Makers of cast housings still deburr by hand. The work is dusty and hard on wrists, and it's difficult to staff. They need a floor-mounted six-axis industrial robot arm that carries an air spindle along the edges of a part for two shifts a day. Air must be switched close to the tool, and two sensor signals brought back from there. The arm's own cables must not hang along the forearm, where fixtures would catch them. If power fails, the arm must hold still. If the base, shoulder or elbow runs away, the repair should cost small parts, not a main structural part.

The maker is a mid-sized machine builder with machining, grinding, gear-cutting, sheet-metal, welding and paint shops. It has regular suppliers of castings, forgings, mouldings, extrusions, pressings, printed parts, heat treatment, electronics and catalogue drives.

| Target | Value |
|---|---|
| Volume | 1,000 a year |
| Payload at the flange | 20 kg |
| Reach, first axis to wrist centre | 1,667 mm |
| Equipment carried at the elbow | 12 kg |
| Load moment at the wrist | 35 N m in tilt and roll, 15 N m about the flange |
| Speed | base, shoulder, elbow 150°/s; wrist 300°/s |
| Travel | 300° round the base; wrist tilt ±100° with the spindle on |
| Repeatability | ±0.1 mm |
| Mass, with equipment and spindle | 260 kg at most |
| Width across the wrist | 190 mm at most |
| Protection | IP54 |
| Supply | 200 V three-phase, 3 kW at work; air at 6 bar, G1/4 |
| Floor | four M16 anchors on a 320 mm square |
| Tool face | ISO 9409-1-50-4-M6 |
| Spindle | 40 mm round barrel |
| Works cost, without cabinet | €14,000 |

# The design

**What a stretched arm asks**

I number the axes J1 (base) to J6 (flange). The reach is made up of 150 mm out to the shoulder, 770 mm of lower arm, and a 740 mm forearm standing 100 mm above the elbow axis: 150 + 770 + √(740² + 100²) = 1,667 mm. The flange is 100 mm further out.

The worst load is the arm held level, with the payload 35 / 200 = 0.175 m past the wrist centre. I estimate 260 N for the lower arm, 400 N for the elbow with its equipment, and 180 N for forearm and wrist.

- J2: 200 × 1.69 + 180 × 1.37 + 400 × 0.85 + 260 × 0.35 ≈ 1,020 N m.
- J3: 200 × 0.92 + 180 × 0.6 + 400 × 0.08 ≈ 324 N m.
- J1 bearings: about 1,200 N m of tilt.

Weight beyond the shoulder therefore costs torque. Those castings are aluminium, since iron is 2.6 times as dense. Base and turret load no lifting axis, so they stay in iron.

**Where the motors go, and what the cables allow**

| Question | Taken | Rejected, and why |
|---|---|---|
| J3 drive | motor at the elbow | Rod drive from the shoulder: a rod can't swing the elbow through its 315°, and it adds links and bearings |
| J1, J3 cables | hollow reducer, motor beside it | Motor on the axis: it blocks the way, and the cables must loop outside |
| J4 drive | motor 80 mm beside a hollow spindle | Motor in line: it fills the way into the forearm |
| J5 drive | motor in the forearm, gears in one cheek | Motor on the axis: 82 gap + 33 reducer + 102 motor = 217 mm, over the 190 limit |
| Wrist play | sprung split wheels | Grinding the teeth of the twelve gears in both trains: the cost aim rules it out |
| J6 leads at J5 | rolling loop | Twisting: 100° over some 30 mm is 3,300° a metre, and the screened pairs bear 820 |

**What each axis has**

| Axis | Motor × ratio, before losses | Used, rated / peak | Speed |
|---|---|---|---|
| J1 | 9 × 139 = 1,250 N m | 490 / 1,225 N m | 165°/s |
| J2 | 9 × 144.6 = 1,300 | 1,100 / 2,700 | 165°/s |
| J3 | 3.2 × 137 = 438 | 343 / 857 | 175°/s |
| J4 | 3.2 × 68.4 = 219 | 80 / 160 | 350°/s |
| J5 | 0.64 × 91 = 58 | 52 / 110 | 340°/s |
| J6 | 0.64 × 50 = 32 | 21 / 44 | 520°/s |

J1 to J3 use bought cycloidal reducers with their own main bearings, and J6 a size 17 strain-wave unit. Three motor sizes, bought in pairs, serve the cost aim. Every motor has a brake.

**A narrow wrist without play**

J4 and J5 each have three spur stages. With 0.05 mm taken off each gear's teeth, a plain J5 output pair would have 0.10 mm of play at 48.75 mm radius. That is 0.2 mm at the flange, which alone uses up the ±0.1.

So the second and last wheels of both trains are split, and springs push a 5 mm half against the pinion's other flank. One spring gives 81,500 × 1.2⁴ / (8 × 5.8³ × 4.5) = 24 N/mm, or 77 N at 3.2 mm. Ten of them at 37 mm hold 28.5 N m at the J5 output. A payload centred on the flange face needs 200 × 0.1 = 20 N m. The brief's 35 N m lies past the springs, and there the wheel's own flank carries the load.

Stronger springs would add to the load on the teeth all the time. The output teeth already carry (52 + 28.5) / 0.04875 = 1,650 N at rated torque.

**Leads that roll**

The J6 leads are tied to a 40 mm drum on the J5 trunnion and roll off it in a U on a greased floor. The full 280° of travel winds at most 280 × π/180 × 22.65 = 111 mm, so the U moves 55 mm. Through J1 and J3 the cores lie loose. J1 twists them by 170° over 220 mm, or 773° a metre.

**When an axis runs away**

At J1 a lug meets a steel post in a soft sleeve. Peak torque gives 1,225 / 0.143 = 8.6 kN. At the neck that makes 8,570 × 22 / 569 = 331 MPa, which hardened 42CrMo4 bears elastically. A runaway bends the post, and its socket goes right through so that it can be driven out.

The J3 post stands in aluminium, so it has a 14 mm waist that yields first. J2 meets a 1,000 J buffer at each end, and J5 a nylon block.

**Materials and processes at 1,000 a year**

| Pieces | Material | Process, and what it asks |
|---|---|---|
| Base | cast iron | sand cast; 1° draft, room for a core |
| Turret | ductile iron | sand cast in a core package |
| Lower arm, elbow, forearm, wrist body | A356 | sand cast; cores make the closed box sections that a metal core couldn't leave |
| Motor cover, top cover | A356 | gravity die cast; open on one side, tapered, 4 mm walls |
| Gear covers, adapter, elbow plate | 6061-T6 | cut or milled from plate |
| Panel, floor plate, low cover, bracket | S235 | laser cut; one has a bend |
| Gears and pinion shafts | 16MnCr5 | turned, hobbed, case-hardened; bores and seats ground |
| Pipes, spindle, hub, trunnion, flange | C45 | turned |
| Encoder caps | PBT-GF30 | injection moulded; 1.5° draft |
| J5 stop, lead drum | PA6 | milled; turned |
| Gaskets, boots | NBR; foam at the box lid and the cable cheek | die cut; moulded |
| Junction box | DC01 | laser cut, folded |
| Spindle bracket | 6061-T6, trough 5052-H32 | milled; rolled; welded |

The box at the elbow holds the signal terminals, and the air valve stands beside it. The harness and the valve's cable fill two of the box's entries, so a third takes one four-core cable for both sensors. A closed grommet shuts it until then.

**Building and opening it**

1. Motors get their pinions, and the J1 and J3 reducers their input gears and pipes.
2. Turret and base are joined through the J1 reducer. Then come the J2 reducer and the lower arm.
3. Forearm and wrist are built as a unit and slid into the elbow. The J4 cover's seal is 105 mm across and the tube 100, so the cover waits forward on the tube while the gears are meshed in view. It opens the same way for service.
4. The harness is laid before boots, clamps and the last covers close over it.

Layshaft journals are a push fit, so covers and shafts lift out, the J4 shafts once the forearm is drawn out. Each gear room from J1 to J5 has grease plugs. A threaded boss on the elbow takes an M12 eyebolt, good for 340 kg, to lift the arm.

**Check against the brief**

| Target | Verdict |
|---|---|
| 20 kg payload, 12 kg at the elbow | to be tested; on estimated weights J2 holds about 1,020 of 1,100 N m and J3 324 of 343, so all parts past the shoulder must be weighed first, and lightened if they exceed this |
| Reach | met, 1,667 mm |
| Wrist moment | torque met: J4 80, J5 52, J6 21 N m; the tilt on the J6 unit's bearing is to be confirmed by its supplier |
| Speed | met: 165°/s at the slowest main axis, 340°/s at the slowest wrist axis |
| Travel | met: 340° at the base, ±120° tilt with the spindle |
| Repeatability | to be tested up to 28 N m at J5 and 30 at J4; open beyond, where the springs yield |
| Mass | to be weighed; estimated at 229 kg |
| Wrist width | met, 168 mm over the screw heads |
| IP54 | to be tested; the lower arm holds only unbroken harness, but left open it would miss the target at seven places, and each is closed: its two covers have gaskets, the harness a boot where it enters and one where it leaves at J3, the two tooling holes M8 plugs, and a membrane breather stands where a 6 mm drain would let splashes in |
| 200 V, 3 kW | voltage met; power to be tested |
| Floor, tool face, air port, spindle | met: 18 mm holes on a 320 mm square, four M6 on a 50 mm circle, G1/4, 40 mm clamp bore |
| Air switched near the tool, two sensor signals | met: the valve is 0.54 m from the wrist centre in every pose, and two inputs end at the terminals beside it, where the sensors' cable has an entry of its own |
| Cables off the forearm | met for the arm's own; the cell runs the last hose to the spindle, and the sensors' cable |
| Holding without power, runaway, two-shift life | to be tested; the brakes ordered must hold over 1,020 / 144.6 = 7.1 N m at J2 and 324 / 137 = 2.4 at J3, and the life of reducers, gears and leads is still to be calculated |
| Volume and cost | not costed; quotes must be set against the €14,000; paired motors, unground teeth, flat covers and sand castings serve them |

The weak spots that stay open:

- Above about 28 N m at J5 the springs yield, and the flange can shift by 0.15 × 100 / 48.75 = 0.3 mm or more. J4's yield at 6 × 77 × 0.065 = 30 N m. A steady load holds the flange there, but a changing cutting force can move it past ±0.1 mm. The brief's 35 N m needs stronger springs, with the teeth recalculated, or ground teeth.
- The J1 reducer needs a narrow flange of 230 mm. Its supplier must confirm the tilting rating for that case.
- After a runaway the J1 socket must be checked for cracks. One would cost the base, so the socket's stress as the post bends must be worked out; if it's too high, the post needs a waist like J3's.
- J4 and J6 have no hard stops. A J4 runaway would tear the harness, so J4 needs a stop or a safety-rated limit in the cabinet.
- The controller must keep the arm off the floor and off its own base.
- The lower arm's breather passes vapour but not water, so any condensate has to be wiped out through the low cover.

design.py (build123d, millimetres) builds the pieces and their assembly, and ends with product, the parts list, where each made piece names the folder of its shop programs. Its other words: bodies: what moves as one, the first standing still; joins: how the copies of a body hold; joints: a tree, each at 0 in the pose drawn; stops: copies that meet at the end of a range; couples: gears, screws, belts and cables; order: each copy with the way it comes from, and how far; show: about six seconds of the product at work; stands: false if it is held, hung or bolted down; mounted: what a wall, door or bench holds; yearly: how many are made in a year; spec: the ratings, loads, sizes and flows of such a product; drives: what moves each axis; tools: tool points with their payload; unit: two parts of one bought reducer or screw; harnesses: wires and cables with their ends, holds and runs, cut to length; tolerances: datums, sizes and fits that matter, by piece. Part 1 of 6:

FILE: design.py
"""Six-axis industrial arm, 20 kg at 1,667 mm, with an equipment plate on the elbow and an air spindle on the flange."""
import math
from collections import namedtuple
from functools import cache

from build123d import *


CUT, KEEP = Mode.SUBTRACT, Mode.INTERSECT
FRONT, REAR, FAR, NEAR, UP, DOWN = (1, 0, 0), (-1, 0, 0), (0, 1, 0), (0, -1, 0), (0, 0, 1), (0, 0, -1)
FLIP = Rot(180, 0, 0)


def spot(origin, z, x=None):
    """A place whose z axis points along z."""
    return Location(Plane(origin, x or (FAR if z[0] else FRONT), z))


def lift(z):
    return Pos(0, 0, z)


def polar(radius, angle, centre=(0, 0)):
    return centre[0] + radius * math.cos(math.radians(angle)), centre[1] + radius * math.sin(math.radians(angle))


def ring(at, circle, count, first=0, spread=(0,)):
    """Places on a bolt circle, singly or in groups."""
    return [at * Pos(*polar(circle / 2, first + 360 * k / count + a)) for k in range(count) for a in spread]


def corners(u, v):
    return [(u, v), (-u, v), (-u, -v), (u, -v)]


def both_sides(half):
    """An outline from its corners on one side of the u axis."""
    return half + [(u, -v, *radius) for u, v, *radius in half[::-1]]


def on_face(at, way, level, points):
    """Places on the face at that level which looks along way; points are the two other coordinates, in x, y, z order."""
    k = [abs(c) for c in way].index(1)
    return [at * spot((*p[:k], level, *p[k:]), way) for p in points]


def mesh(wheel_at, wheel, pinion, centre):
    """The place of a pinion at centre, turned so that its teeth lie in the wheel's gaps."""
    p = (wheel_at.inverse() * centre).position
    line = math.degrees(math.atan2(p.Y, p.X))
    return wheel_at * Pos(p) * Rot(0, 0, line + 180 + (180 + line * wheel.teeth) / pinion.teeth)


# ---------------------------------------------------------------- axes
J2_OUT, J2_HIGH, ARM_LENGTH, J4_RISE, FOREARM_LENGTH, FLANGE_OUT = 150, 525, 770, 100, 740, 100
WRIST_TILT = 45
FLOOR = Location()
ARM_AT = Pos(J2_OUT, 0, J2_HIGH)
ELBOW_AT = ARM_AT * lift(ARM_LENGTH)
FORK_AT = ELBOW_AT * Pos(FOREARM_LENGTH, 0, J4_RISE)
WRIST_AT = FORK_AT * Rot(0, WRIST_TILT, 0)
J4_AT = ELBOW_AT * spot((0, 0, J4_RISE), FRONT)
J6_AT = WRIST_AT * spot((0, 0, 0), FRONT)
DRAFT, LEAD_IN, PLAY, TIGHT = 1, 0.5, 0.04, 0.03
RING_FIT, JOURNAL_FIT, END_FLOAT = 0.02, 0.01, 0.3  # one ring of each bearing is pressed, in an N7 seat or on a k5 journal; the other slides
THIN_GASKET, THICK_GASKET, SQUEEZED = 0.5, 1, 0.8  # rubber is fitted at this share of its thickness
THIN_FITTED, THICK_FITTED = SQUEEZED * THIN_GASKET, SQUEEZED * THICK_GASKET

# ---------------------------------------------------------------- base
FOOT_HALF, FOOT_THICK, FOOT_CORNER, RELIEF_HALF, RELIEF_HIGH, ANCHOR_HALF = 182, 20, 7, 95, 5, 160
ANCHOR_HOLE, ANCHOR_SPOT = 18, 26
DATUM_FROM, DATUM_TO, DATUM_OUT = 142, 172, 190
DRUM_R, DRUM_TOP, DRUM_FILLET, DRUM_FLAT, DRUM_FLAT_FROM = 167, 240, 20, 156, 200
DRUM_ROOM_R, DRUM_CEILING, DRUM_HOLE = 146, 215, 88
FLOOR_RECESS, FLOOR_PLATE_D, FLOOR_PLATE_THICK, FLOOR_CIRCLE = 8, 320, 2, 306  # a plate on a gasket closes the base above the reliefs
FLOOR_GASKET_AT = lift(FLOOR_RECESS) * FLIP
FLOOR_PLATE_AT = FLOOR_GASKET_AT * lift(THICK_FITTED)
TOOLING_D, TOOLING_POCKET = 6.6, 6
REAR_FACE, REAR_HALF, REAR_TOP, BASE_WALL = -180, 135, 215, 12
WINDOW_HALF, WINDOW_SILL, WINDOW_HEAD = 105, 38, 192
BRIDGE_REAR, BRIDGE_FRONT, BRIDGE_LOW, BRIDGE_TOP, CLAMP_PAD = -108, -92, 22, 44, 128  # the bridge carries the earth screw, the pad the harness clamp; both face the window
HORN, HORN_D, HORN_END = (-64, 35), 12, -55  # the signal cables are tied to it
PANEL_HALF, PANEL_LOW, PANEL_HIGH, PANEL_THICK = 126, 22, 208, 4
PANEL_CORNER, PANEL_LAND = 6, REAR_FACE - 2  # the gasket lies on a raised land, which is milled
PANEL_SCREW_HALF, PANEL_ROWS = 116, ((PANEL_LOW + WINDOW_SILL) / 2, (WINDOW_HEAD + PANEL_HIGH) / 2)  # ten screws keep the gasket squeezed all round
PANEL_SCREWS = [(round(k * PANEL_SCREW_HALF / 3), z) for k in (3, 1, -1, -3) for z in PANEL_ROWS] + [(side * PANEL_SCREW_HALF, sum(PANEL_ROWS) / 2) for side in (1, -1)]
PANEL_OUT = PANEL_LAND - THICK_FITTED - PANEL_THICK
PANEL_GASKET_AT = spot((PANEL_LAND, 0, 0), REAR, NEAR)
PANEL_AT = PANEL_GASKET_AT * lift(THICK_FITTED)
Socket = namedtuple("Socket", "long at")  # heavy-duty connectors to EN 175301-801
POWER_SOCKET, SIGNAL_SOCKET = Socket(84, spot((PANEL_OUT, 50, 68), REAR)), Socket(64, spot((PANEL_OUT, -56, 68), REAR))  # sizes 16B and 10B
SOCKETS, SOCKET_FLANGE, INSERT_BACK, INSERT_SEAT = (POWER_SOCKET, SIGNAL_SOCKET), 4, 14, 14
SOCKET_SCREWS, INSERT_SCREWS = {s.long: corners(s.long / 2 + 9.5, 16) for s in SOCKETS}, {s.long: corners(s.long / 2 - 3.5, 13.5) for s in SOCKETS}
BATTERY_AT = spot((PANEL_OUT, 41, 150), REAR)
BATTERY_BODY, BATTERY_PROUD, BATTERY_DEEP, BATTERY_EARS = 74, 23, 46, 46
CELL_D, CELL_LENGTH = 33.5, 61.5
AIR_INLET_AT, AIR_INLET_D, AIR_INLET_BACK, AIR_PORT_D, AIR_PITCH = spot((PANEL_OUT, -73, 178), REAR), 16, 20, 13.157, 1.337  # port G1/4 to ISO 228
STANDOFF_D, STANDOFF_LENGTH, HOSE_D = 4.2, 10, 8
HUB_BOARD_AT, HUB_BOARD, HUB_BOARD_HOLES = spot((PANEL_OUT + STANDOFF_LENGTH, -55, 130), FRONT), (90, 60), corners(40, 25)
HUB_SOCKETS, BOARD_THICK = {n: (17 * ((n - 1) // 2) - 21, 13 - 13 * (n % 2)) for n in range(1, 7)}, 1.6


def drum_radius(z):
    return DRUM_R - (z - FOOT_THICK) * math.tan(math.radians(DRAFT))


# ---------------------------------------------------------------- turret
NECK_D, NECK_FOOT, DECK_LOW, DECK_TOP, BOSS_D, BOSS_TOP = 240, 242, 318, 350, 200, 370
DECK_NEAR, DECK_FRONT, DECK_BEVEL, TURRET_BACK, TURRET_WALL = -102, 205, 20, 68, 12
DECK = [(-160, TURRET_BACK), (-160, -68, 8), (-88, DECK_NEAR), (DECK_FRONT, DECK_NEAR, 4), (DECK_FRONT, TURRET_BACK)]
COLLAR_D, COLLAR_LOW, COLLAR_TOP = 272, 324, 342
BLOCK_LOW, BLOCK_TOP, BLOCK_CORNER = 307, 396, 10
GEAR_ROOM_D, MOUTH_D, MOUTH_TOP = 181, 72, 374  # the room of the centre gear, and the rim round the harness's way
RING_R, RING_NEAR, RING_RIB_ANGLE, RING_END_ANGLE, RING_EDGE = 130, -20, -28, 232, 5
J2_FACE, J2_PAD_D, J2_BOSS_D = 45, 172, 164
HOOD = [(-165, DECK_TOP - 8), (-165, 414), (-127, 492), (40, 492), (40, DECK_TOP - 8)]
HOOD_ROOM = [(-156, DECK_TOP), (-156, 412, 10), (-121, 483, 10), (60, 483), (60, DECK_TOP)]
HOOD_MOUTH, HOOD_WINDOW = -88, [(-146, 372, 12), (-146, 410, 12), (-122, 455, 12), (-72, 455, 12), (-72, 372, 12)]

# ---------------------------------------------------------------- lower arm
HUB_R, HUB_NEAR, HUB_CONE, ARM_BACK, ARM_HALF, ARM_TOP_R, ARM_FACE, ARM_WALL = 120, 70, (78, 105), 160, 81, 98, 99, 8
FLARE, BEAD = (66, 272), (9, 10)
ARM_STEPS = [(105, -130), (105, 66, 40), (71, 145), (71, 203), (75, 203), (75, 290), (ARM_FACE, 522, 90), (ARM_FACE, 880)]  # y, z of the inner face
ARM_ROOM = [(88, 132, 6), (83, 150), (83, 290), (107, 522), (107, 680), (118, 695), (118, 880), (152, 880), (152, 132, 6)]
ARM_WINDOWS = [(215, 80), (500, 80), (ARM_LENGTH, 140)]  # height and diameter
SCOOP_FROM, SCOOP_TO, SCOOP_OUT, SCOOP_HALF = 285, 420, 200, 24  # the harness enters the arm here
ARM_BOOT_HIGH, ARM_BOOT_BORE, ARM_BOOT_OUT = 10, 18, 175.5  # a rubber block round the harness fills the scoop's mouth; the arm's wall stands behind it
BREATHER_D, BREATHER_HEX = 12, 16  # it keeps the closed arm from drawing water past its gaskets as it cools
BREATHER_AT = ARM_AT * spot((0, ARM_BACK, ARM_ROOM[0][1] + BREATHER_HEX / 2), FAR)
LOW_COVER = [(104, 150, 6), (ARM_HALF, 274, 4), (-ARM_HALF, 274, 4), (-104, 150, 6)]
TOP_COVER_D, TOP_COVER_FOOT, TOP_COVER_HALF, ARM_COVER_THICK = 166, 445, 58, 4
BULGE_FOOT, BULGE_CREST, BULGE_END, BULGE_HIGH, BULGE_HALF, BULGE_BLEND = 462, 660, 810, 102, 38, 2  # the top cover's room for the harness's bend into the J3 axis
LOOP_ANGLE, LOOP_R = 35, 260  # the J2 loop starts in line with the middle of the arm's travel, far enough from the axis for the hose
BRACKET_THICK, BRACKET_START, BRACKET_OUT, BRACKET_X = 4, 76, 168, (0, 36)
BRACKET_EAR = [(BRACKET_X[0], 366), (BRACKET_X[0], 354, 6), (-28, 316, 6), (14, 286, 6), (BRACKET_X[1], 318, 6), (BRACKET_X[1], 366)]

# ---------------------------------------------------------------- elbow
BARREL_D, BARREL_NEAR, BARREL_FAR, J3_FACE, J3_PAD, J3_BLOCK_FAR = 196, 10, 97, 5, 44.5, 54
CASE_REAR, CASE_FLOOR, CASE_RIM, CASE_FRONT, J4_FACE = 126, 131, 171, 179, 78
CASE_LAND = CASE_RIM - THIN_FITTED
CASE = [(-170, 55, 6), (-47, 7, 10), (40, 7, 20), (95, 62, 20), (95, 140, 20), (40, 195, 20), (-56, 195, 10), (-76, 182, 12), (-156, 182, 36), (-156, 141, 5), (-170, 135, 9)]
CASE_ROOM = [(-150, 66, 8), (-44, 23, 10), (33, 22, 10), (33, 178, 10), (-50, 178, 10), (-72, 164, 10), (-140, 164, 24)]
MOTOR_CLEAR = 3  # the cast walls stand back by this much more beside the J3 and J4 motors
PAD_LOW = 46 + MOTOR_CLEAR
J4_PAD = [(-142, PAD_LOW), (-142, 146, 3), (-132, 156, 3), (50, 156, 12), (50, PAD_LOW)]
PAD_STEP, PAD_DROP, PAD_BLEND = 108, 5, 6
HUMP, HUMP_EDGE, HUMP_FRONT, HUMP_GROOVE = (-156, -84, 143, 182), 10, CASE_RIM - 6, 5  # the groove behind the flange leaves 6 of wall over the second wheel
NOSE_D, NOSE_END, NOSE_RIM = 68, 10, 3
EYE_D, EYE_BOSS, EYE_ANGLE = 12, 36, 160  # for an M12 eyebolt to DIN 580, 340 kg; with J2 at -4 and J3 at 74 it stands over the centre of mass
EYE_AT = ELBOW_AT * Rot(0, -EYE_ANGLE, 0) * spot((BARREL_D / 2 + 2, 36, 0), FRONT)
GUARD = [(-121, 114, 3), (-104, 96, 6), (-118, 70, 8), (-104, 20, 20), (-84, -6, 8), (-52, -6, 5), (-52, 60, 5), (-92, 62, 8), (-90, 108, 20), (-62, 134, 4), (-62, 146, 4), (-100, 146, 8)]
GUARD_AT = ELBOW_AT * spot((0, BARREL_NEAR, 0), NEAR)  # screwed on behind the spindle's nut
POSTS, POST_D = [(100, -65), (100, 30), (24, -2), (24, 55)], 24
PLATE_LOW, PLATE_THICK, PLATE = 239, 8, (-10, 268, -157, 85)
PLATE_TOP = PLATE_LOW + PLATE_THICK
PLATE_AT = ELBOW_AT * lift(PLATE_LOW)
FOOT_AT, BOX_FOOT, BOX_FOOT_HOLES = ELBOW_AT * Pos(68, -36, PLATE_TOP), (126, 240, 2), corners(51, 111)
BOX_AT, BOX, BOX_SHEET = FOOT_AT * lift(BOX_FOOT[2]), (152, 200, 89), 1.5
LID, GASKET_THICK, GASKET_SQUEEZE = (158, 205, 16), 3, 1.1
LID_AT = BOX_AT * lift(BOX[2] + GASKET_THICK - GASKET_SQUEEZE + BOX_SHEET) * FLIP
BOX_ENTRIES, ENTRY_D, USER_CABLE_D = [(-48, 8), (5, 35), (5, 65)], 10, 4  # for the harness, the valve and the sensors
TERMINALS_AT = BOX_AT * Pos(-25, -45, BOX_SHEET)
HINGE_AT, HINGE_LENGTH, KNUCKLES, HINGE_PIN, PIN_OUT = BOX_AT * Pos(BOX[0] / 2, 0, BOX[2] - LID[2]), 180, 15, 2.5, 3.2
VALVE_MIDDLE, VALVE_HALF, VALVE_HIGH = 14, 35, 72
VALVE_AT, SUB_BASE, VALVE_STUBS, STUB_DROP = ELBOW_AT * Pos(221, -35, PLATE_TOP), (50, 115, 30), (-5, 30), 17
VALVE_PORTS, PORT_DEPTH = on_face(VALVE_AT, FRONT, SUB_BASE[0] / 2, [(y, SUB_BASE[2] / 2) for y in (-28, 0, 28)]), 8  # port 2, exhaust, port 4

# ---------------------------------------------------------------- forearm and wrist
TUBE_D, TUBE_BORE, ROOT_D = 100, 86, 88
TUBE_START = CASE_FRONT + 1 - FOREARM_LENGTH
ROOT_FACE = CASE_RIM - 2 - FOREARM_LENGTH
GAP_HALF, CROTCH, CHEEK_FLOOR, CHEEK_RIM, CHEEK_OUT, CHEEK_SPIGOT, SPIGOT_INSET = 41, -119, 50, 81, 86, 4, 1.5
CHEEK_LAND = CHEEK_RIM - THIN_FITTED
CHEEK_TAIL, CHEEK_KNEE = -229, -175
CHEEK_TOP = [(59, 39, 28), (38, 60, 28), (CHEEK_KNEE, 60, 10), (CHEEK_TAIL, 30, 4)]
CHEEK = both_sides(CHEEK_TOP)
RAMP = [(-362, -25, 30, 24), (-150, -43, 68, 78)]  # x and y of the centres of its elliptic ends, and their half axes
RAMP_TIP, RAMP_TOP, RAMP_BLEND, RAMP_EDGE = -42, 61, 40, 10
SEAT_BOSS, SEAT_BOSS_TOP = 18, -38  # it closes the first layshaft's seat toward the motor's room
LAND_RIM = 2  # the cheeks' floors are milled under the J5 stop and under the teeth of the last pinion, and this far round them
HEAD_REAR, HEAD_FRONT, HEAD_NEAR, HEAD_RIM, HEAD_HALF, HEAD_OUT, HEAD_SLOPE = -286, -110, -8, 46, 62, 68, -244
HEAD_ROOM_HALF, THIN_ROOT, THIN_RIM, THIN_COVER, THIN_R, THIN_ROOT_HALF = 50, -124, 73, 3, 43, 48
NOTCHES, NOTCH_Z, COVER_WALL, COVER_GAP, COLLAR_THICK = [(-300, -268), (-226, -202), (-140, -116)], 49, 4, 2.4, 4
CHANNEL = (CHEEK_FLOOR, 63, 18, 37)  # y and z of the way from the head into the thin cheek
WRIST_REAR, WRIST_FRONT, WRIST_HALF, WRIST_HIGH, WRIST_EDGE, WRIST_WALL = -97, 35, 40, 43, 6, 8
LEAD_WAY, LEAD_WAY_DEEP = [(-62, 29, 4), (-35, 29, 8), (-14, 8), (0, 8), (0, -8), (-14, -8), (-35, -29, 8), (-62, -29, 4)], 4  # from the J6 motor's outlets to the trunnion
ADAPTER_THICK, WAVE_D, WAVE_PILOT, WAVE_LENGTH, WAVE_BORE, FLANGE_CIRCLE = 18, 79, 48, 33, 10, 44
ADAPTER_AT = J6_AT * lift(WRIST_FRONT)
ADAPTER_PIN = (22, 37.5)  # between a corner screw and the counterbore of a reducer's screw
WAVE_AT = ADAPTER_AT * lift(ADAPTER_THICK)
FLANGE_AT = WAVE_AT * lift(WAVE_LENGTH)
FLANGE_THICK = FLANGE_OUT - WRIST_FRONT - ADAPTER_THICK - WAVE_LENGTH
ISO_CIRCLE, ISO_RECESS, ISO_PILOT = 50, 31.5, 63  # tool face to ISO 9409-1-50-4-M6
TOOL_AT = J6_AT * lift(FLANGE_OUT)
TROUGH_R, TROUGH_THICK, TROUGH_LENGTH, TOOL_BASE_THICK, TOOL_BASE_TOP = 51, 6, 208, 19, (9, 34, 10)
SADDLE_LENGTH, CAP_LENGTH, CAP_GAP, BARREL, CLAMP_EDGE = 49, 38, 1, 40, 2
CLAMP_CAP = [(53, CAP_GAP), (53, 18), (31, 18, 6), (19, 30), (-19, 30), (-31, 18, 6), (-53, 18), (-53, CAP_GAP)]
AIR_SPINDLE_AT, SPINDLE_THREADS = TOOL_AT * lift(54), [(60, 50, 58), (32, 88, 98), (11, 220, 227)]  # thread diameter, from and to
SADDLE_AT, CLAMP_CAP_AT = TOOL_AT * lift(TROUGH_LENGTH - SADDLE_LENGTH), TOOL_AT * lift(TROUGH_LENGTH - CAP_LENGTH)

# ---------------------------------------------------------------- motors, reducers, bearings and gears
Motor = namedtuple("Motor", "frame flat length flange pilot spigot circle bolt shaft reach collar key end_screw")
LARGE = Motor(130, 54, 156, 11, 110, 5, 145, 8, 19, 50, 8, 6, 8)
MEDIUM = Motor(90, 46, 150, 8, 80, 4, 100, 6, 14, 30, 6, 5, 6)
SMALL = Motor(60, 25, 102, 6, 50, 3, 70, 4, 9, 25, 5, 3, 3)
O_RING_DOWN, PIPE_GROOVE, CORD, THICK_CORD = 1.5, (8, 10), 1.5, 2
O_RINGS = {"Large motor O-ring": (107.5, CORD), "Medium motor O-ring": (81, CORD), "Small motor O-ring": (47.5, CORD), "J1 pipe O-ring": (53.5, CORD), "J3 pipe O-ring": (35.5, CORD),
           "J6 O-ring": (48, CORD), "J1 reducer O-ring": (195.5, THICK_CORD), "J2 reducer O-ring": (178.5, THICK_CORD), "J3 reducer O-ring": (144.5, THICK_CORD),
           "J2 carrier O-ring": (108, THICK_CORD), "J1 crank O-ring": (18, CORD), "J3 crank O-ring": (12, CORD), "Drain O-ring": (7, CORD)}
O_RING_AT = {LARGE: lift(-O_RING_DOWN), MEDIUM: lift(-SQUEEZED * CORD / 2), SMALL: lift(-O_RING_DOWN)}  # the medium motors seal on their faces, the others on their pilots
KEYS = {6: (28, 3.5), 5: (16, 3), 4: (8, 2.5), 3: (14, 1.8)}  # DIN 6885 width: length, depth in the shaft
Reducer = namedtuple("Reducer", "flange pilot circle high seat rim bore sun cranks crank plate hold carrier screws row")  # row: the width of a main bearing
# J1's main bearings take a tilting moment of 3920 N m at work and 7840 at an emergency stop; the loaded arm gives 1200 at rest and 2900 at the peak torque of J2.
# Its case is ordered with a narrow flange for sixteen M8, which fits in the turret's neck.
RV1 = Reducer(230, 199, 215, 72, 42, 22, 56, 72, 122, 16, 24, 45, 160, 130, 11)
RV2 = Reducer(222, 182, 204, 72, 42, 22, 36, 24, 90, 14, 22, 43, 150, 132, 9)
RV3 = Reducer(181, 148, 165, 60, 34, 18, 38, 52, 86, 11, 18, 35, 116, 96, 7.5)
CARRIER_SUNK, J3_WALL = 4, 15
RV1_AT = lift(DRUM_TOP - CARRIER_SUNK)
RV2_FACE = 72
RV2_AT = ARM_AT * spot((0, RV2_FACE, 0), FAR)
RV3_AT = ELBOW_AT * spot((0, ARM_FACE + CARRIER_SUNK, 0), NEAR)
# Grease enters J1 and J3 at the centre gear, and leaves through the discs, the carrier and a drilled way in the casting behind it.
Drain = namedtuple("Drain", "reducer at angle down start out")  # the way lies this far behind the carrier's face, between these radii
DRAINS = {1: Drain(RV1, RV1_AT, 100, 10, 71, drum_radius(DRUM_CEILING)), 3: Drain(RV3, RV3_AT, 340, J3_WALL / 2, 48, ARM_TOP_R - 0.7)}
DRAIN_D, DRAIN_AT = 6, {n: d.at * Pos(*polar(d.start, d.angle)) for n, d in DRAINS.items()}
FACE_RINGS = {**{f"J{n} crank O-ring": ring(d.at, d.reducer.cranks, 3) for n, d in DRAINS.items()}, "Drain O-ring": list(DRAIN_AT.values())}  # one round each opening in a carrier's face
Ring = namedtuple("Ring", "bore outside wide")
BEARINGS = {"6813": Ring(65, 85, 10), "6809": Ring(45, 58, 7), "6810": Ring(50, 65, 7), "6816": Ring(80, 100, 10), "6907": Ring(35, 55, 10), "16001": Ring(12, 28, 7)}
B6813, B6809, B6810, B6816, B6907, B16001 = BEARINGS.values()
SEALS = {"J1": Ring(RV1.bore, 80, 8), "J3": Ring(RV3.bore, 55, 7), "J4": Ring(TUBE_D + 5, 120, 7), "J4 rear": Ring(38, 50, 7), "J5": Ring(B6810.bore, 58, 4)}
J1_SEAL, J3_SEAL, J4_SEAL, J4_REAR_SEAL, J5_SEAL = SEALS.values()  # that of J4 is wider than the forearm, so that the case's cover slides forward along the tube
SHIM = Ring(45.1, 50, 0.3)  # chosen to leave J5 no end play
Centre = namedtuple("Centre", "reducer bearing seal flange circle spigot seat wide journal pipe")  # the input sleeve of a hollow reducer, and what sits on it
CENTRE1 = Centre(RV1, B6813, J1_SEAL, 100, 87, 72, 84, 18, 107, 131)
CENTRE3 = Centre(RV3, B6809, J3_SEAL, 76, 64, 50, 68, 12, 84, 98)
PIPE_WALL, PIPE_FLANGE, PIPE_RIM = 2.5, 4, 12
# The teeth are thinned for the quench's growth and run-out, more where springs close the play, and run unground; bores are ground from the pitch line
BACKLASH, SPLIT_BACKLASH = 0.05, 0.1
Gear = namedtuple("Gear", "module teeth backlash", defaults=[BACKLASH])
J1_PINION, J1_WHEEL = Gear(2, 23), Gear(2, 87)
J3_PINION, J3_WHEEL = Gear(1.25, 27), Gear(1.25, 101)
J4_PINIONS, J4_WHEELS = [Gear(1, 18), Gear(1.25, 19), Gear(1.5, 18)], [Gear(1, 70), Gear(1.25, 59, SPLIT_BACKLASH), Gear(1.5, 102, SPLIT_BACKLASH)]  # the main bearing passes the second wheel by 1.9
J5_PINIONS, J5_WHEELS = [Gear(1, 18), Gear(1, 18), Gear(1.25, 22)], [Gear(1, 84), Gear(1, 99, SPLIT_BACKLASH), Gear(1.25, 78, SPLIT_BACKLASH)]
WHEEL_WIDE, SECOND_WIDE, OUTPUT_WIDE, WHEEL_BORE, LAY_SEAT, LAY_RELIEF = 9, 5, 10, 15, 6, 22
# The second and the output wheels of J4 and J5 are split: springs turn a thin half against the pinion's other flank, which closes the play of these meshes.
# The springs just outweigh the payload's moment, as their force adds to the load on the teeth; past it the wheel's own flank takes over. The motors' meshes keep their play.
# The halves are press-quenched and ground on both faces, the wheels on the face that their half slides on.
HALF_WIDE, HALF_FLOAT, HALF_HUB, SETTING_D = 5, 0.1, 24, 4  # pins through both keep the springs wound until the wheel is in mesh
HALF_ROOM = HALF_WIDE + HALF_FLOAT
SPRING_D, SPRING_WIRE, SPRING_COILS, SPRING_FREE, SPRING_FITTED = 7, 1.2, 4.5, 16, 12.8
POCKET_WIDE, POCKET_DEEP, POCKET_CUTTER = 7.6, SPRING_D / 2 + 0.1, 4
Layshaft = namedtuple("Layshaft", "gear length start end wheel")  # its teeth run from start to end; the wheel before it begins at wheel
J4_SPAN, J5_SPAN = CASE_RIM - CASE_FLOOR + 2 * LAY_SEAT, CHEEK_RIM - CHEEK_SPIGOT - CHEEK_FLOOR + 2 * B16001.wide
J4_SHAFTS = [Layshaft(J4_PINIONS[1], J4_SPAN, 16.5, 28, 7.5), Layshaft(J4_PINIONS[2], J4_SPAN, 27.3, 44, 17.2)]
J5_SHAFTS = [Layshaft(J5_PINIONS[1], J5_SPAN, 22.5, 33, 13.5), Layshaft(J5_PINIONS[2], J5_SPAN, 7.5, 23.3, 23.3)]
TEETH = {"j1_pinion": (57, 77), "j3_pinion": (17, 30.5), "j4_pinion": (53.5, 63.5), "j5_pinion": (15, 25.5)}  # from the motor's face


def apart(pinion, wheel):
    return pinion.module * (pinion.teeth + wheel.teeth) / 2


J1_OFFSET, J3_OFFSET, J4_OFFSET = apart(J1_PINION, J1_WHEEL), apart(J3_PINION, J3_WHEEL), 80
J4_GAPS, J5_GAPS = list(map(apart, J4_PINIONS, J4_WHEELS)), list(map(apart, J5_PINIONS, J5_WHEELS))
J4_FIRST = J4_OFFSET + J4_GAPS[0]
J4_ANGLE = math.degrees(math.acos((J4_FIRST ** 2 + J4_GAPS[2] ** 2 - J4_GAPS[1] ** 2) / (2 * J4_FIRST * J4_GAPS[2])))
J4_CENTRES = [(-J4_FIRST, J4_RISE), polar(J4_GAPS[2], 180 - J4_ANGLE, (0, J4_RISE))]
J5_CENTRES, J5_MOTOR_X = [(-J5_GAPS[2] - J5_GAPS[1], 0), (-J5_GAPS[2], 0)], -sum(J5_GAPS)
MOTORS = {1: LARGE, 2: LARGE, 3: MEDIUM, 4: MEDIUM, 5: SMALL, 6: SMALL}
MOTOR_AT = {  # z runs from the face to the encoder, x toward the sockets
    1: spot((0, -J1_OFFSET, BLOCK_TOP), UP, FAR),
    2: ARM_AT * spot((0, J2_FACE, 0), NEAR, DOWN),
    3: ELBOW_AT * spot((J3_OFFSET, J3_FACE, 0), NEAR, DOWN),
    4: ELBOW_AT * spot((J4_FACE, -J4_OFFSET, J4_RISE), REAR, DOWN),
    5: FORK_AT * spot((J5_MOTOR_X, -GAP_HALF, 0), FAR, FRONT),
    6: WRIST_AT * spot((WRIST_FRONT, 0, 0), REAR, FAR),
}
EXPOSED = (1, 2, 3, 4)
TAIL_AT = {n: MOTOR_AT[n] * lift(MOTORS[n].length) for n in EXPOSED}
J1_WHEEL_AT = RV1_AT * lift(CENTRE1.seat + CENTRE1.wide) * FLIP
J3_WHEEL_AT = RV3_AT * lift(CENTRE3.seat + CENTRE3.wide) * FLIP
J4_WHEEL_FACE = CASE_RIM - 2 - OUTPUT_WIDE
J4_WHEEL_AT = J4_AT * lift(J4_WHEEL_FACE)
J5_WHEEL_AT, TRUNNION_AT = WRIST_AT * spot((0, -WRIST_HALF, 0), NEAR), WRIST_AT * spot((0, WRIST_HALF, 0), FAR)
JOURNAL, TRUNNION_SPIGOT, TRUNNION_BORE, TRUNNION_RIM = CHEEK_FLOOR - WRIST_HALF, 25, 20, 3
J5_SEAL_LIP, J5_SPIGOT, J5_STUB, J5_BOSS, J5_HOLES = 2, 16, 14, B6810.outside + 8, ring(J5_WHEEL_AT, 39, 10)
J5_BEARING = J5_SEAL_LIP + J5_SEAL.wide + 0.5
J5_JOURNAL = J5_BEARING + B6810.wide
J5_WEB, J5_PINS, J5_TEETH = J5_JOURNAL + 1, 6.3, (JOURNAL + 0.7, JOURNAL + 0.7 + OUTPUT_WIDE)
SPINDLE_BORE, SPINDLE_SPIGOT, SPINDLE_NECK, SPINDLE_FILLET, SPINDLE_CIRCLE, LOCKNUT = 25, 44, 46, 3, 66, Ring(35, 48, 8)


def spread(wheel):
    """Degrees by which the half of a split wheel stands ahead of it in mesh."""
    return math.degrees(2 * (wheel.backlash + BACKLASH) / (wheel.module * wheel.teeth))


def spring_seats(s):
    return PolarLocations(s.circle / 2, s.springs).local_locations


def train(last_at, wheels, halves, pinions, centres):
    """Places of the motor's pinion and the layshafts, meshed back from the last wheel; halves: the side of each wheel on which its half lies."""
    places = [last_at]
    for wheel, side, pinion, centre in list(zip(wheels, halves, pinions, centres))[::-1]:
        places.insert(0, mesh(places[0] * Rot(0, 0, side * spread(wheel) / 2), wheel, pinion, centre))
    return places[:-1]


J4_TRAIN = train(J4_WHEEL_AT, J4_WHEELS, (0, 1, -1), J4_PINIONS, [MOTOR_AT[4], *on_face(ELBOW_AT, FRONT, CASE_FLOOR - LAY_SEAT, J4_CENTRES)])
J5_TRAIN = train(J5_WHEEL_AT, J5_WHEELS, (0, -1, 1), J5_PINIONS, [MOTOR_AT[5], *on_face(FORK_AT, NEAR, B16001.wide - CHEEK_FLOOR, J5_CENTRES)])
Split = namedtuple("Split", "gear at wide bore circle springs")  # the place lies on the parting face, z toward the half
SPLITS = {
    "J4 second": Split(J4_WHEELS[1], J4_TRAIN[2] * lift(J4_SHAFTS[1].start - HALF_ROOM), SECOND_WIDE, HALF_HUB, 50, 3),
    "J4 output": Split(J4_WHEELS[2], J4_WHEEL_AT * FLIP, OUTPUT_WIDE, B6816.bore, 130, 6),
    "J5 second": Split(J5_WHEELS[1], J5_TRAIN[2] * lift(J5_SHAFTS[1].end + HALF_ROOM) * FLIP, SECOND_WIDE, HALF_HUB, 52, 4),
    "J5 output": Split(J5_WHEELS[2], J5_WHEEL_AT * lift(J5_TEETH[1]), OUTPUT_WIDE, J5_STUB, 74, 10),
}
HALF_AT = {name: s.at * Rot(0, 0, spread(s.gear)) for name, s in SPLITS.items()}
SPRING_AT = {name: [s.at * at * spot((0, -SPRING_FITTED / 2, 0), FAR) for at in spring_seats(s)] for name, s in SPLITS.items()}
LAYSHAFTS = list(zip(J4_TRAIN[1:] + J5_TRAIN[1:], J4_SHAFTS + J5_SHAFTS))
SHAFT_AT = {  # z runs out along the motor's shaft, x toward its keyway
    1: mesh(J1_WHEEL_AT, J1_WHEEL, J1_PINION, MOTOR_AT[1]), 2: MOTOR_AT[2] * FLIP,
    3: mesh(J3_WHEEL_AT, J3_WHEEL, J3_PINION, MOTOR_AT[3]), 4: J4_TRAIN[0], 5: J5_TRAIN[0], 6: MOTOR_AT[6] * FLIP,
}
BEARING_AT = {
    "6813": [RV1_AT * lift(CENTRE1.journal)],
    "6809": [RV3_AT * lift(CENTRE3.journal), TRUNNION_AT * lift(JOURNAL - B6809.wide)],
    "6810": [J5_WHEEL_AT * lift(J5_BEARING)],
    "6816": [J4_AT * lift(CASE_FLOOR)],
    "6907": [J4_AT * lift(NOSE_END)],
    "16001": [at * lift(z) for at, shaft in LAYSHAFTS for z in (0, shaft.length - B16001.wide)],
}
ENCODER_D, ENCODER_HIGH = 46, 12
CAP_WALL, CAP_DRAFT, CABLE_HIGH, ENCODER_CABLE_D = 2, 1.5, 5, 3.8
BIG_CAP_BASE = [(46, 29), (35, 29), (29, 35), (29, 46)]  # one corner of four
BIG_CAP, BIG_CAP_LIP, BIG_CAP_STEP, BIG_CAP_HIGH, SMALL_CAP, SMALL_CAP_HIGH = 80, 1.5, 11, 35, 79, 17
CAP_AT = {n: at * lift(THIN_FITTED) for n, at in TAIL_AT.items()}
CAP_SCREWS = {LARGE: corners(36, 36), MEDIUM: corners(19.5, 41)}
CAP_SIDE = {LARGE: BIG_CAP_BASE[0][0], MEDIUM: SMALL_CAP / 2}
Plug = namedtuple("Plug", "thread d length back")  # angled power plugs
PLUGS, SOCKET_HIGH, PLUG_GAP = {LARGE: Plug(23, 26, 40, 28), MEDIUM: Plug(17, 18, 26, 52)}, 5, 2
PLUG = {n: PLUGS[MOTORS[n]] for n in EXPOSED}
PLUG_AT = {n: TAIL_AT[n] * spot((MOTORS[n].frame / 2, 0, -PLUG[n].back), FRONT, leave) * Rot(0, 0, swivel) for n, leave, swivel in zip(EXPOSED, (DOWN, NEAR, NEAR, UP), (0, 20, 0, 0))}
OUTLET, OUTLETS_AT = (5.4, 5.4, 12), [Rot(0, 0, 45 * side) * Pos(32.3, -7 * side, SMALL.length - 22) for side in (1, -1)]  # the wrist motors' leads leave toward the flange, clear of the screws

# ---------------------------------------------------------------- stops
# J1 and J3: a lug meets a sleeved post in a deep socket. The post stays elastic at peak torque; a runaway bends it before a casting gives, and it is renewed. That of J3, in aluminium, bends at a waist.
# J2: solid pads of the arm meet buffers of 1000 J on blocks of the turret. A runaway brings 740 J: 500 of links and loads, 90 of the rotor, 150 of gravity over 25 mm of stroke.
# J5: the dowelled trunnion's lug meets a dowelled nylon block on 150 mm2, 31 MPa at peak torque. A runaway crushes the block at 270 N m, before the dowels give, and it is renewed.
STOP_ANGLES = {"J1": (-171.5, 171.5), "J2": (-91.5, 161), "J3": (-240.8, 75.8), "J5": (-142 - WRIST_TILT, 142 - WRIST_TILT)}
STOP_SHANK, STOP_SOCKET, STOP_COLLAR, STOP_SLEEVE = 22, 40, 2, Ring(18, 28, 28)
STOP_HIGH, STOP_NECK = STOP_COLLAR + STOP_SLEEVE.wide, STOP_SLEEVE.bore - PLAY
J3_SOCKET, WAIST_D, WAIST_TOP, WAIST_SLOPE, WAIST_FILLET = 56, 14, 12, 5, 2
WAIST = [(WAIST_D / 2, STOP_COLLAR, WAIST_FILLET), (WAIST_D / 2, WAIST_TOP), (STOP_NECK / 2, WAIST_TOP + WAIST_SLOPE)]
J1_STOP_R, J1_LUG_LOW, J3_STOP_R, J3_STOP_ANGLE, J3_LUG_LAP = 143, 258, 114.5, 240, 10
J1_LUG_HALF = J1_STOP_R * math.sin(math.radians(STOP_ANGLES["J1"][1])) - STOP_SLEEVE.outside / 2
J3_STOP = polar(J3_STOP_R, J3_STOP_ANGLE, (0, ARM_LENGTH))
J3_FLANKS = [J3_STOP_ANGLE + a + math.copysign(math.degrees(math.asin(STOP_SLEEVE.outside / 2 / J3_STOP_R)), a) for a in STOP_ANGLES["J3"]]
J3_LUG_R, J3_LUG_Y = (BARREL_D / 2 - 4, J3_STOP_R + 12), (J3_BLOCK_FAR, ARM_FACE - STOP_HIGH + J3_LUG_LAP)  # the lug stands on the motor's block, and meets the head of the post
STOP_POSTS_AT = [Pos(-J1_STOP_R, 0, DRUM_TOP), *on_face(ARM_AT, NEAR, ARM_FACE, [J3_STOP])]
BUFFER, BUFFER_BLOCK, ARM_PAD, ARM_PAD_TOP = Ring(11, 63, 63), 45, 20, 250
FLARE_ANGLE = math.degrees(math.atan2(HUB_R - ARM_HALF, FLARE[1] - FLARE[0]))
BUFFERS_AT = [ARM_AT * Rot(0, angle, 0) * Pos(side * HUB_R, y, FLARE[0]) * Rot(0, -side * FLARE_ANGLE, 0) * spot((side * BUFFER.wide, 0, along), (-side, 0, 0))
              for angle, side, along, y in zip(STOP_ANGLES["J2"], (-1, 1), (120, 78), (106, 120))]
LUG_HALF, LUG_FROM, LUG_OUT, J5_STOP_TIP, J5_STOP_HIGH, J5_STOP_BACK, J5_STOP_HALF, J5_STOP_PINS = 6, 13, 32, 16, 12, 58, 24, 3.5
J5_STOP_AT = FORK_AT * spot((0, CHEEK_FLOOR, 0), FAR)

# ---------------------------------------------------------------- harness clamps and boots
Clamp = namedtuple("Clamp", "bore high span screw grip")
CLAMP_18, CLAMP_15, CLAMP_7, CLAMP_5, CLAMP_LONG = Clamp(18, 26, 30, 25, 18), Clamp(15, 23, 27, 20, 14), Clamp(7, 15, 19, 16, 10), Clamp(5, 13, 18, 12, 8), 16
LOOP_X, LOOP_Z = polar(LOOP_R, 270 - LOOP_ANGLE, (J2_OUT, J2_HIGH))
TURRET_CLAMP_Z, BASE_CLAMP_Z, ELBOW_CLAMP_Y, HEAD_CLAMP_X = 426, 100, -36, -266
TURRET_CLAMP_TURN = 20  # its screws point to the rear, between the J1 motor and the hood
CLAMPS = {  # size, body, place on its seat with x along the harness
    "base": (CLAMP_18, "base", spot((CLAMP_PAD, 0, BASE_CLAMP_Z), REAR, NEAR)),
    "turret": (CLAMP_18, "turret", Rot(0, 0, TURRET_CLAMP_TURN) * spot((CLAMP_18.high / 2, 0, TURRET_CLAMP_Z), REAR, UP)),
    "bracket": (CLAMP_15, "turret", Pos(LOOP_X, BRACKET_OUT, LOOP_Z) * Rot(0, LOOP_ANGLE, 0) * spot((0, 0, 0), FAR, UP)),
    "arm foot": (CLAMP_15, "lower arm", ARM_AT * spot((0, ARM_BACK + THICK_FITTED + ARM_COVER_THICK, ARM_WINDOWS[0][0]), FAR, UP)),
    "elbow": (CLAMP_15, "elbow", ELBOW_AT * spot((0, ELBOW_CLAMP_Y, CLAMP_15.high / 2), DOWN, NEAR)),
    "tail": (CLAMP_7, "elbow", ELBOW_AT * spot((-72, 0, 48), NEAR, UP)),
    "head": (CLAMP_7, "forearm", FORK_AT * spot((HEAD_CLAMP_X, -CLAMP_7.high / 2, 0), FAR)),
    "cheek": (CLAMP_5, "forearm", FORK_AT * spot((-96, CHEEK_FLOOR, 21), FAR)),
}
# Boots close the ways into the base and the forearm and both ends of the lower arm, each near a clamp, where the bundle doesn't turn in it.
# Each is slit, laid round the harness, and set in sealant that also fills the slit and the gaps round the cores; the slit isn't drawn
BOOT_PLUG, BOOT_RIM, BOOT_WALL, BOOT_NECK, BOOT_TIGHT = 5, 3, 2, 6, 0.4
Boot = namedtuple("Boot", "bore neck high at plug", defaults=[BOOT_PLUG])
J1_BOOT, J4_BOOT = Boot(RV1.bore + 6, CLAMP_18.bore, 40, lift(MOUTH_TOP)), Boot(B6907.outside + 2, CLAMP_7.bore, 22, J4_AT * lift(NOSE_RIM) * FLIP)
J3_BOOT = Boot(RV3.bore + 6, CLAMP_15.bore, 26, ELBOW_AT * spot((0, 0, 0), NEAR), 3)  # its plug is short, as the lip seal lies 4 behind the face

# ---------------------------------------------------------------- the loop of the J6 leads in the thin cheek
# The leads are tied to a drum on the trunnion, and roll off it in a U on the floor of a guide; from there they lie still behind the guide's fence, as far as their clamp.
LEAD_DRUM_AT, GUIDE_AT = TRUNNION_AT * lift(JOURNAL + TRUNNION_RIM), J5_STOP_AT * lift(J5_STOP_HIGH)
LEAD_DRUM_R, LEAD_DRUM_WALL, LEAD_DRUM_DISC, LEAD_DRUM_NECK, LEAD_DRUM_FLOOR, LEAD_DRUM_HIGH = 20, 2, 41, 10, 12, 20
LEAD_DRUM_SPIGOT, LEAD_DRUM_BORE, LEAD_DRUM_TIGHT, LEAD_DRUM_FLAT = 10, 17, 0.08, LUG_FROM - 0.2  # the flat lies against the trunnion's lug
SNAIL_DROP, SNAIL_TAIL, SNAIL_END = 4, 15, 305  # the drum's wall starts this much further in, where the leads come out; it reaches these angles either side of their tie
TIE_ANGLE, TIE_HOLE, TIE_NOTCH, BUNDLE_D = 60, 3, (4, 1.5), 5.3
TIE_AT = LEAD_DRUM_AT * Rot(0, 0, TIE_ANGLE) * Pos(LEAD_DRUM_R - SNAIL_DROP, 0, LEAD_DRUM_FLOOR)
GUIDE_R, GUIDE_REAR, GUIDE_REAR_HALF, GUIDE_CORNER, GUIDE_FLOOR, GUIDE_RELIEF = THIN_R - 10, -88, 37, 30, 5, (82, 1)  # the relief clears the lug
FENCE_R, FENCE_THICK, FENCE_HIGH, FENCE_BACK = 28, 1.5, 6, 42  # it ends clear of the driver for the stop's screw

# ---------------------------------------------------------------- screws, dowels and plugs
# socket screws are class 12.9; every screw but those of lids and earth lugs is set with medium thread locker
PITCH = {3: 0.5, 4: 0.7, 5: 0.8, 6: 1, 8: 1.25, 10: 1.5, 12: 1.75}
CORE = {3: 2.5, 4: 3.3, 5: 4.2, 6: 5, 8: 6.8, 10: 8.5, 12: 10.2}
CLEAR = {3: 3.4, 4: 4.5, 5: 5.5, 6: 6.6, 8: 9, 10: 11}
SINK = {3: 6.5, 4: 8, 5: 10, 6: 11, 8: 15, 10: 18}
CAP_HEAD = {3: (5.5, 2.5), 4: (7, 3), 5: (8.5, 4), 6: (10, 5), 8: (13, 6), 10: (16, 8)}
BUTTON_HEAD = {3: (5.7, 2), 4: (7.6, 2.5), 5: (9.5, 3), 6: (10.5, 4)}
WASHERS = {4: Ring(4.3, 12, 1), 6: Ring(6.4, 18, 1.6), 8: Ring(8.4, 24, 2)}
EARTH_LUG, LOCK_WASHER, SPOT_D, SPOT_DEEP = 1, Ring(5.3, 10, 0.6), 16, 0.5  # the washer lies under the lug and bites into a face that is masked from the paint
EARTHS = ("earth", "panel earth", "arm earth")
Fix = namedtuple("Fix", "standard d length grip body places")  # places lie on the face with the threads, z toward the heads
SOCKET, BUTTON, SUNK, GRUB = "ISO4762", "ISO7380", "ISO10642", "ISO4026"

CASE_SCREWS = [(-42, 15), (-99, 36), (-160, 61), (-159, 128), (-115, 173), (-42, 187), (36, 187), (87, 136), (87, 66), (36, 14)]
CHEEK_SCREWS = [(-175, 53), (-108, 53), (31, 53), (52, 31), (52, -31), (31, -53), (-38, -53), (-108, -53), (-175, -53), (-222, -24), (-222, 24)]
FIX = {
    "J1 carrier": Fix(SOCKET, 10, 35, 19, "base", ring(RV1_AT * FLIP, RV1.screws, 3, 60, (-24, 0, 24))),
    "J1 case": Fix(SOCKET, 8, 35, RV1.rim, "turret", ring(RV1_AT * lift(RV1.seat) * FLIP, RV1.circle, 16, 11.25)),
    "J1 pipe": Fix(SOCKET, 4, 10, PIPE_FLANGE, "base", ring(RV1_AT * FLIP, RV1.bore + 14, 3, 60)),
    "J1 wheel": Fix(SOCKET, 5, 20, 12.5, "J1 centre gear", ring(RV1_AT * lift(CENTRE1.seat), CENTRE1.circle, 6)),
    "J2 carrier": Fix(SOCKET, 10, 30, 16, "turret", ring(RV2_AT * FLIP, RV2.screws, 4, 0, (-22, 0, 22))),
    "J2 case": Fix(SOCKET, 10, 50, 35, "lower arm", ring(RV2_AT * lift(RV2.seat), RV2.circle, 12, 15)),
    "J3 carrier": Fix(SOCKET, 8, 25, 13, "lower arm", ring(RV3_AT * FLIP, RV3.screws, 3, 60, (-24, 0, 24))),
    "J3 case": Fix(SOCKET, 8, 35, RV3.rim, "elbow", ring(RV3_AT * lift(RV3.seat) * FLIP, RV3.circle, 8, 22.5)),
    "J3 pipe": Fix(SOCKET, 4, 10, PIPE_FLANGE, "lower arm", ring(RV3_AT * FLIP, RV3.bore + 14, 3, 60)),
    "J3 wheel": Fix(SOCKET, 4, 12, 7, "J3 centre gear", ring(RV3_AT * lift(CENTRE3.seat), CENTRE3.circle, 6)),
    "spindle": Fix(SOCKET, 8, 55, CASE_RIM - 2 - CASE_FLOOR, "forearm", ring(J4_WHEEL_AT * lift(OUTPUT_WIDE) * FLIP, SPINDLE_CIRCLE, 8, 22.5)),
    "case cover": Fix(BUTTON, 6, 20, CASE_FRONT - CASE_LAND, "elbow", on_face(ELBOW_AT, FRONT, CASE_LAND, CASE_SCREWS)),
    "gear cover": Fix(BUTTON, 5, 12, CHEEK_OUT - CHEEK_LAND, "forearm", on_face(FORK_AT, NEAR, -CHEEK_LAND, CHEEK_SCREWS)),
    "motor cover": Fix(SOCKET, 5, 12, THICK_FITTED + COVER_WALL, "forearm", on_face(FORK_AT, FAR, HEAD_RIM, [(x, z) for x in (-277, -214, -133.5) for z in (56, -56)])),
    "cheek cover": Fix(BUTTON, 4, 10, THICK_FITTED + THIN_COVER, "forearm", on_face(FORK_AT, FAR, THIN_RIM, [(38.5, 0), (0, 38.5), (0, -38.5), (-106, 42.5), (-106, -42.5)])),
    "J5 wheel": Fix(BUTTON, 6, 25, 17, "wrist", J5_HOLES[1:5] + J5_HOLES[6:]),  # at 8 N m, 7 kN each, their friction carries 130 N m without the two dowels
    "J5 half": Fix(BUTTON, 6, 10, WASHERS[6].wide, "wrist", [J5_WHEEL_AT * lift(J5_TEETH[1] + HALF_ROOM)]),
    "J5 stop": Fix(BUTTON, 6, 20, J5_STOP_HIGH + 1.6, "forearm", [J5_STOP_AT * Pos(9 - J5_STOP_BACK, y) for y in (16, -16)]),  # the leads' guide spreads their force over the nylon
    "trunnion": Fix(SOCKET, 4, 16, JOURNAL + TRUNNION_RIM - 4, "wrist", [TRUNNION_AT * Pos(p) for p in corners(9.5, 14.5)]),
    "adapter": Fix(SOCKET, 5, 25, 12.5, "wrist", [ADAPTER_AT * Pos(p) for p in corners(33, 36)]),
    "wave case": Fix(SOCKET, 4, 20, 13, "wrist", ring(WAVE_AT * FLIP, 71, 8, 22.5)),
    "flange": Fix(SOCKET, 4, 16, 9, "flange", ring(FLANGE_AT, FLANGE_CIRCLE, 8, 22.5)),
    "tool": Fix(SOCKET, 6, 20, 12, "flange", ring(TOOL_AT, ISO_CIRCLE, 4, 45)),
    "clamp cap": Fix(SOCKET, 6, 25, 13, "flange", on_face(CLAMP_CAP_AT, FAR, 0, [(x, z) for x in (40, -40) for z in (7, CAP_LENGTH - 7)])),
    "panel": Fix(BUTTON, 5, 12, THICK_FITTED + PANEL_THICK, "base", on_face(FLOOR, REAR, PANEL_LAND, PANEL_SCREWS)),
    "floor plate": Fix(SOCKET, 4, 8, THICK_FITTED + FLOOR_PLATE_THICK, "base", ring(FLOOR_GASKET_AT, FLOOR_CIRCLE, 12, 15)),
    "sockets": Fix(SOCKET, 4, 8, SOCKET_FLANGE, "base", [s.at * Pos(p) for s in SOCKETS for p in SOCKET_SCREWS[s.long]]),
    "inserts": Fix(SOCKET, 3, 8, 2, "base", [s.at * Pos(*p, INSERT_SEAT) for s in SOCKETS for p in INSERT_SCREWS[s.long]]),
    "battery case": Fix(SOCKET, 4, 8, 4, "base", [BATTERY_AT * Pos(p) for p in corners(BATTERY_EARS, 28)]),
    "battery lid": Fix(BUTTON, 4, 12, 3, "base", [BATTERY_AT * Pos(x, 0, BATTERY_PROUD - 3) for x in (BATTERY_EARS, -BATTERY_EARS)]),
    "hub board": Fix(SOCKET, 3, 6, BOARD_THICK, "base", [HUB_BOARD_AT * Pos(p) for p in HUB_BOARD_HOLES]),
    "earth": Fix(SOCKET, 5, 10, EARTH_LUG + LOCK_WASHER.wide, "base", on_face(FLOOR, REAR, BRIDGE_REAR, [(-10, BRIDGE_TOP + 8)])),
    "panel earth": Fix(SOCKET, 5, 8, EARTH_LUG + LOCK_WASHER.wide, "base", on_face(FLOOR, FRONT, PANEL_OUT + PANEL_THICK, [(-2, 98)])),
    "arm earth": Fix(SOCKET, 5, 10, EARTH_LUG + LOCK_WASHER.wide, "lower arm", on_face(ARM_AT, FAR, ARM_BACK - SPOT_DEEP, [(-50, SCOOP_FROM + 25)])),
    "J2 stops": Fix(SOCKET, 10, 25, 6, "turret", BUFFERS_AT),
    "bracket": Fix(SOCKET, 6, 16, BRACKET_THICK, "turret", on_face(FLOOR, UP, BOSS_TOP, [(8, 86), (28, 86)])),
    "low cover": Fix(BUTTON, 5, 12, THICK_FITTED + ARM_COVER_THICK, "lower arm", on_face(ARM_AT, FAR, ARM_BACK, [(x, z) for x in (58, -58) for z in (170, 260)])),
    "top cover": Fix(BUTTON, 5, 12, THICK_FITTED + ARM_COVER_THICK, "lower arm", on_face(ARM_AT, FAR, ARM_BACK, [(x, z) for x in (48, -48) for z in (457, 642, 828)])),
    "guard": Fix(SOCKET, 6, 20, BARREL_NEAR, "elbow", on_face(ELBOW_AT, NEAR, BARREL_NEAR, [(-86, 28), (-85, 8)])),
    "plate": Fix(SUNK, 6, 20, PLATE_THICK, "elbow", on_face(ELBOW_AT, UP, PLATE_LOW, POSTS)),
    "box": Fix(BUTTON, 6, 10, BOX_FOOT[2] + WASHERS[6].wide, "elbow", [FOOT_AT * Pos(p) for p in BOX_FOOT_HOLES]),
    "lid": Fix(SOCKET, 4, 6, 0, "elbow", on_face(BOX_AT, REAR, -BOX[0] / 2, [(60, BOX[2] - 7), (-60, BOX[2] - 7)])),  # tight on the box; the heads stand in holes of the lid
    "terminals": Fix(SOCKET, 4, 16, 8.5, "elbow", [TERMINALS_AT * Pos(0, y, -BOX_SHEET - BOX_FOOT[2]) for y in (26, -26)]),
    "sub-base": Fix(SOCKET, 5, 30, 23, "elbow", [VALVE_AT * Pos(14, -50), VALVE_AT * Pos(-14, 50)]),
    "valve": Fix(SOCKET, 5, 45, 37, "elbow", [VALVE_AT * Pos(x, VALVE_MIDDLE + y, SUB_BASE[2]) for x, y in corners(14, 18)]),
    "J1 end": Fix(SOCKET, 8, 20, 2.5, "J1 rotor", [SHAFT_AT[1] * lift(LARGE.reach)]),
    "J2 end": Fix(SOCKET, 8, 55, 40, "J2 rotor", [SHAFT_AT[2] * lift(LARGE.reach)]),
    "J3 end": Fix(BUTTON, 6, 10, 2.1, "J3 rotor", [SHAFT_AT[3] * lift(MEDIUM.reach)]),
    "J4 end": Fix(SOCKET, 6, 40, 27.5, "J4 rotor", [SHAFT_AT[4] * lift(MEDIUM.reach)]),
    "J5 end": Fix(SOCKET, 3, 6, 1.5, "J5 rotor", [SHAFT_AT[5] * lift(SMALL.reach)]),
    "J6 end": Fix(SOCKET, 3, 8, 3, "J6 rotor", [SHAFT_AT[6] * lift(SMALL.reach)]),
    "J1 grease": Fix(GRUB, 8, 8, 0, "turret", on_face(FLOOR, UP, BOSS_TOP, [(-76, -28), (76, -28)])),
    "J2 grease": Fix(GRUB, 8, 8, 0, "lower arm", on_face(ARM_AT, FAR, ARM_BACK, [(0, 60), (0, -60)])),
    "J3 grease": Fix(GRUB, 8, 8, 0, "elbow", on_face(ELBOW_AT, NEAR, BARREL_NEAR, [(-40, -40), (-40, 40)])),
    "J4 grease": Fix(GRUB, 8, 8, 0, "elbow", on_face(ELBOW_AT, FRONT, CASE_FRONT, [(-70, 155), (52, 50)])),
    "J5 grease": Fix(GRUB, 8, 8, 0, "forearm", on_face(FORK_AT, NEAR, -CHEEK_OUT, [(38, 0), (-211, 0)])),
    **{f"J{n} drain": Fix(GRUB, 8, 8, 0, body, [d.at * Rot(0, 0, d.angle) * spot((d.out, 0, -d.down), FRONT)]) for (n, d), body in zip(DRAINS.items(), ("base", "lower arm"))},
    "base plugs": Fix(GRUB, 8, 8, 0, "base", ring(lift(DRUM_TOP - TOOLING_POCKET), 200, 6, 30)),  # they close the holes by which the base is held on the mill
    "arm plugs": Fix(GRUB, 8, 8, 0, "lower arm", on_face(ARM_AT, NEAR, ARM_FACE, [(x, ARM_LENGTH) for x in (66, -66)])),  # and these those of the lower arm
    **{f"motor {n}": Fix(SOCKET, m.bolt, length, m.flange, body, ring(MOTOR_AT[n], m.circle, 4, 45))
       for (n, m), length, body in zip(MOTORS.items(), (25, 25, 16, 20, 12, 12), ("turret", "turret", "elbow", "elbow", "forearm", "wrist"))},
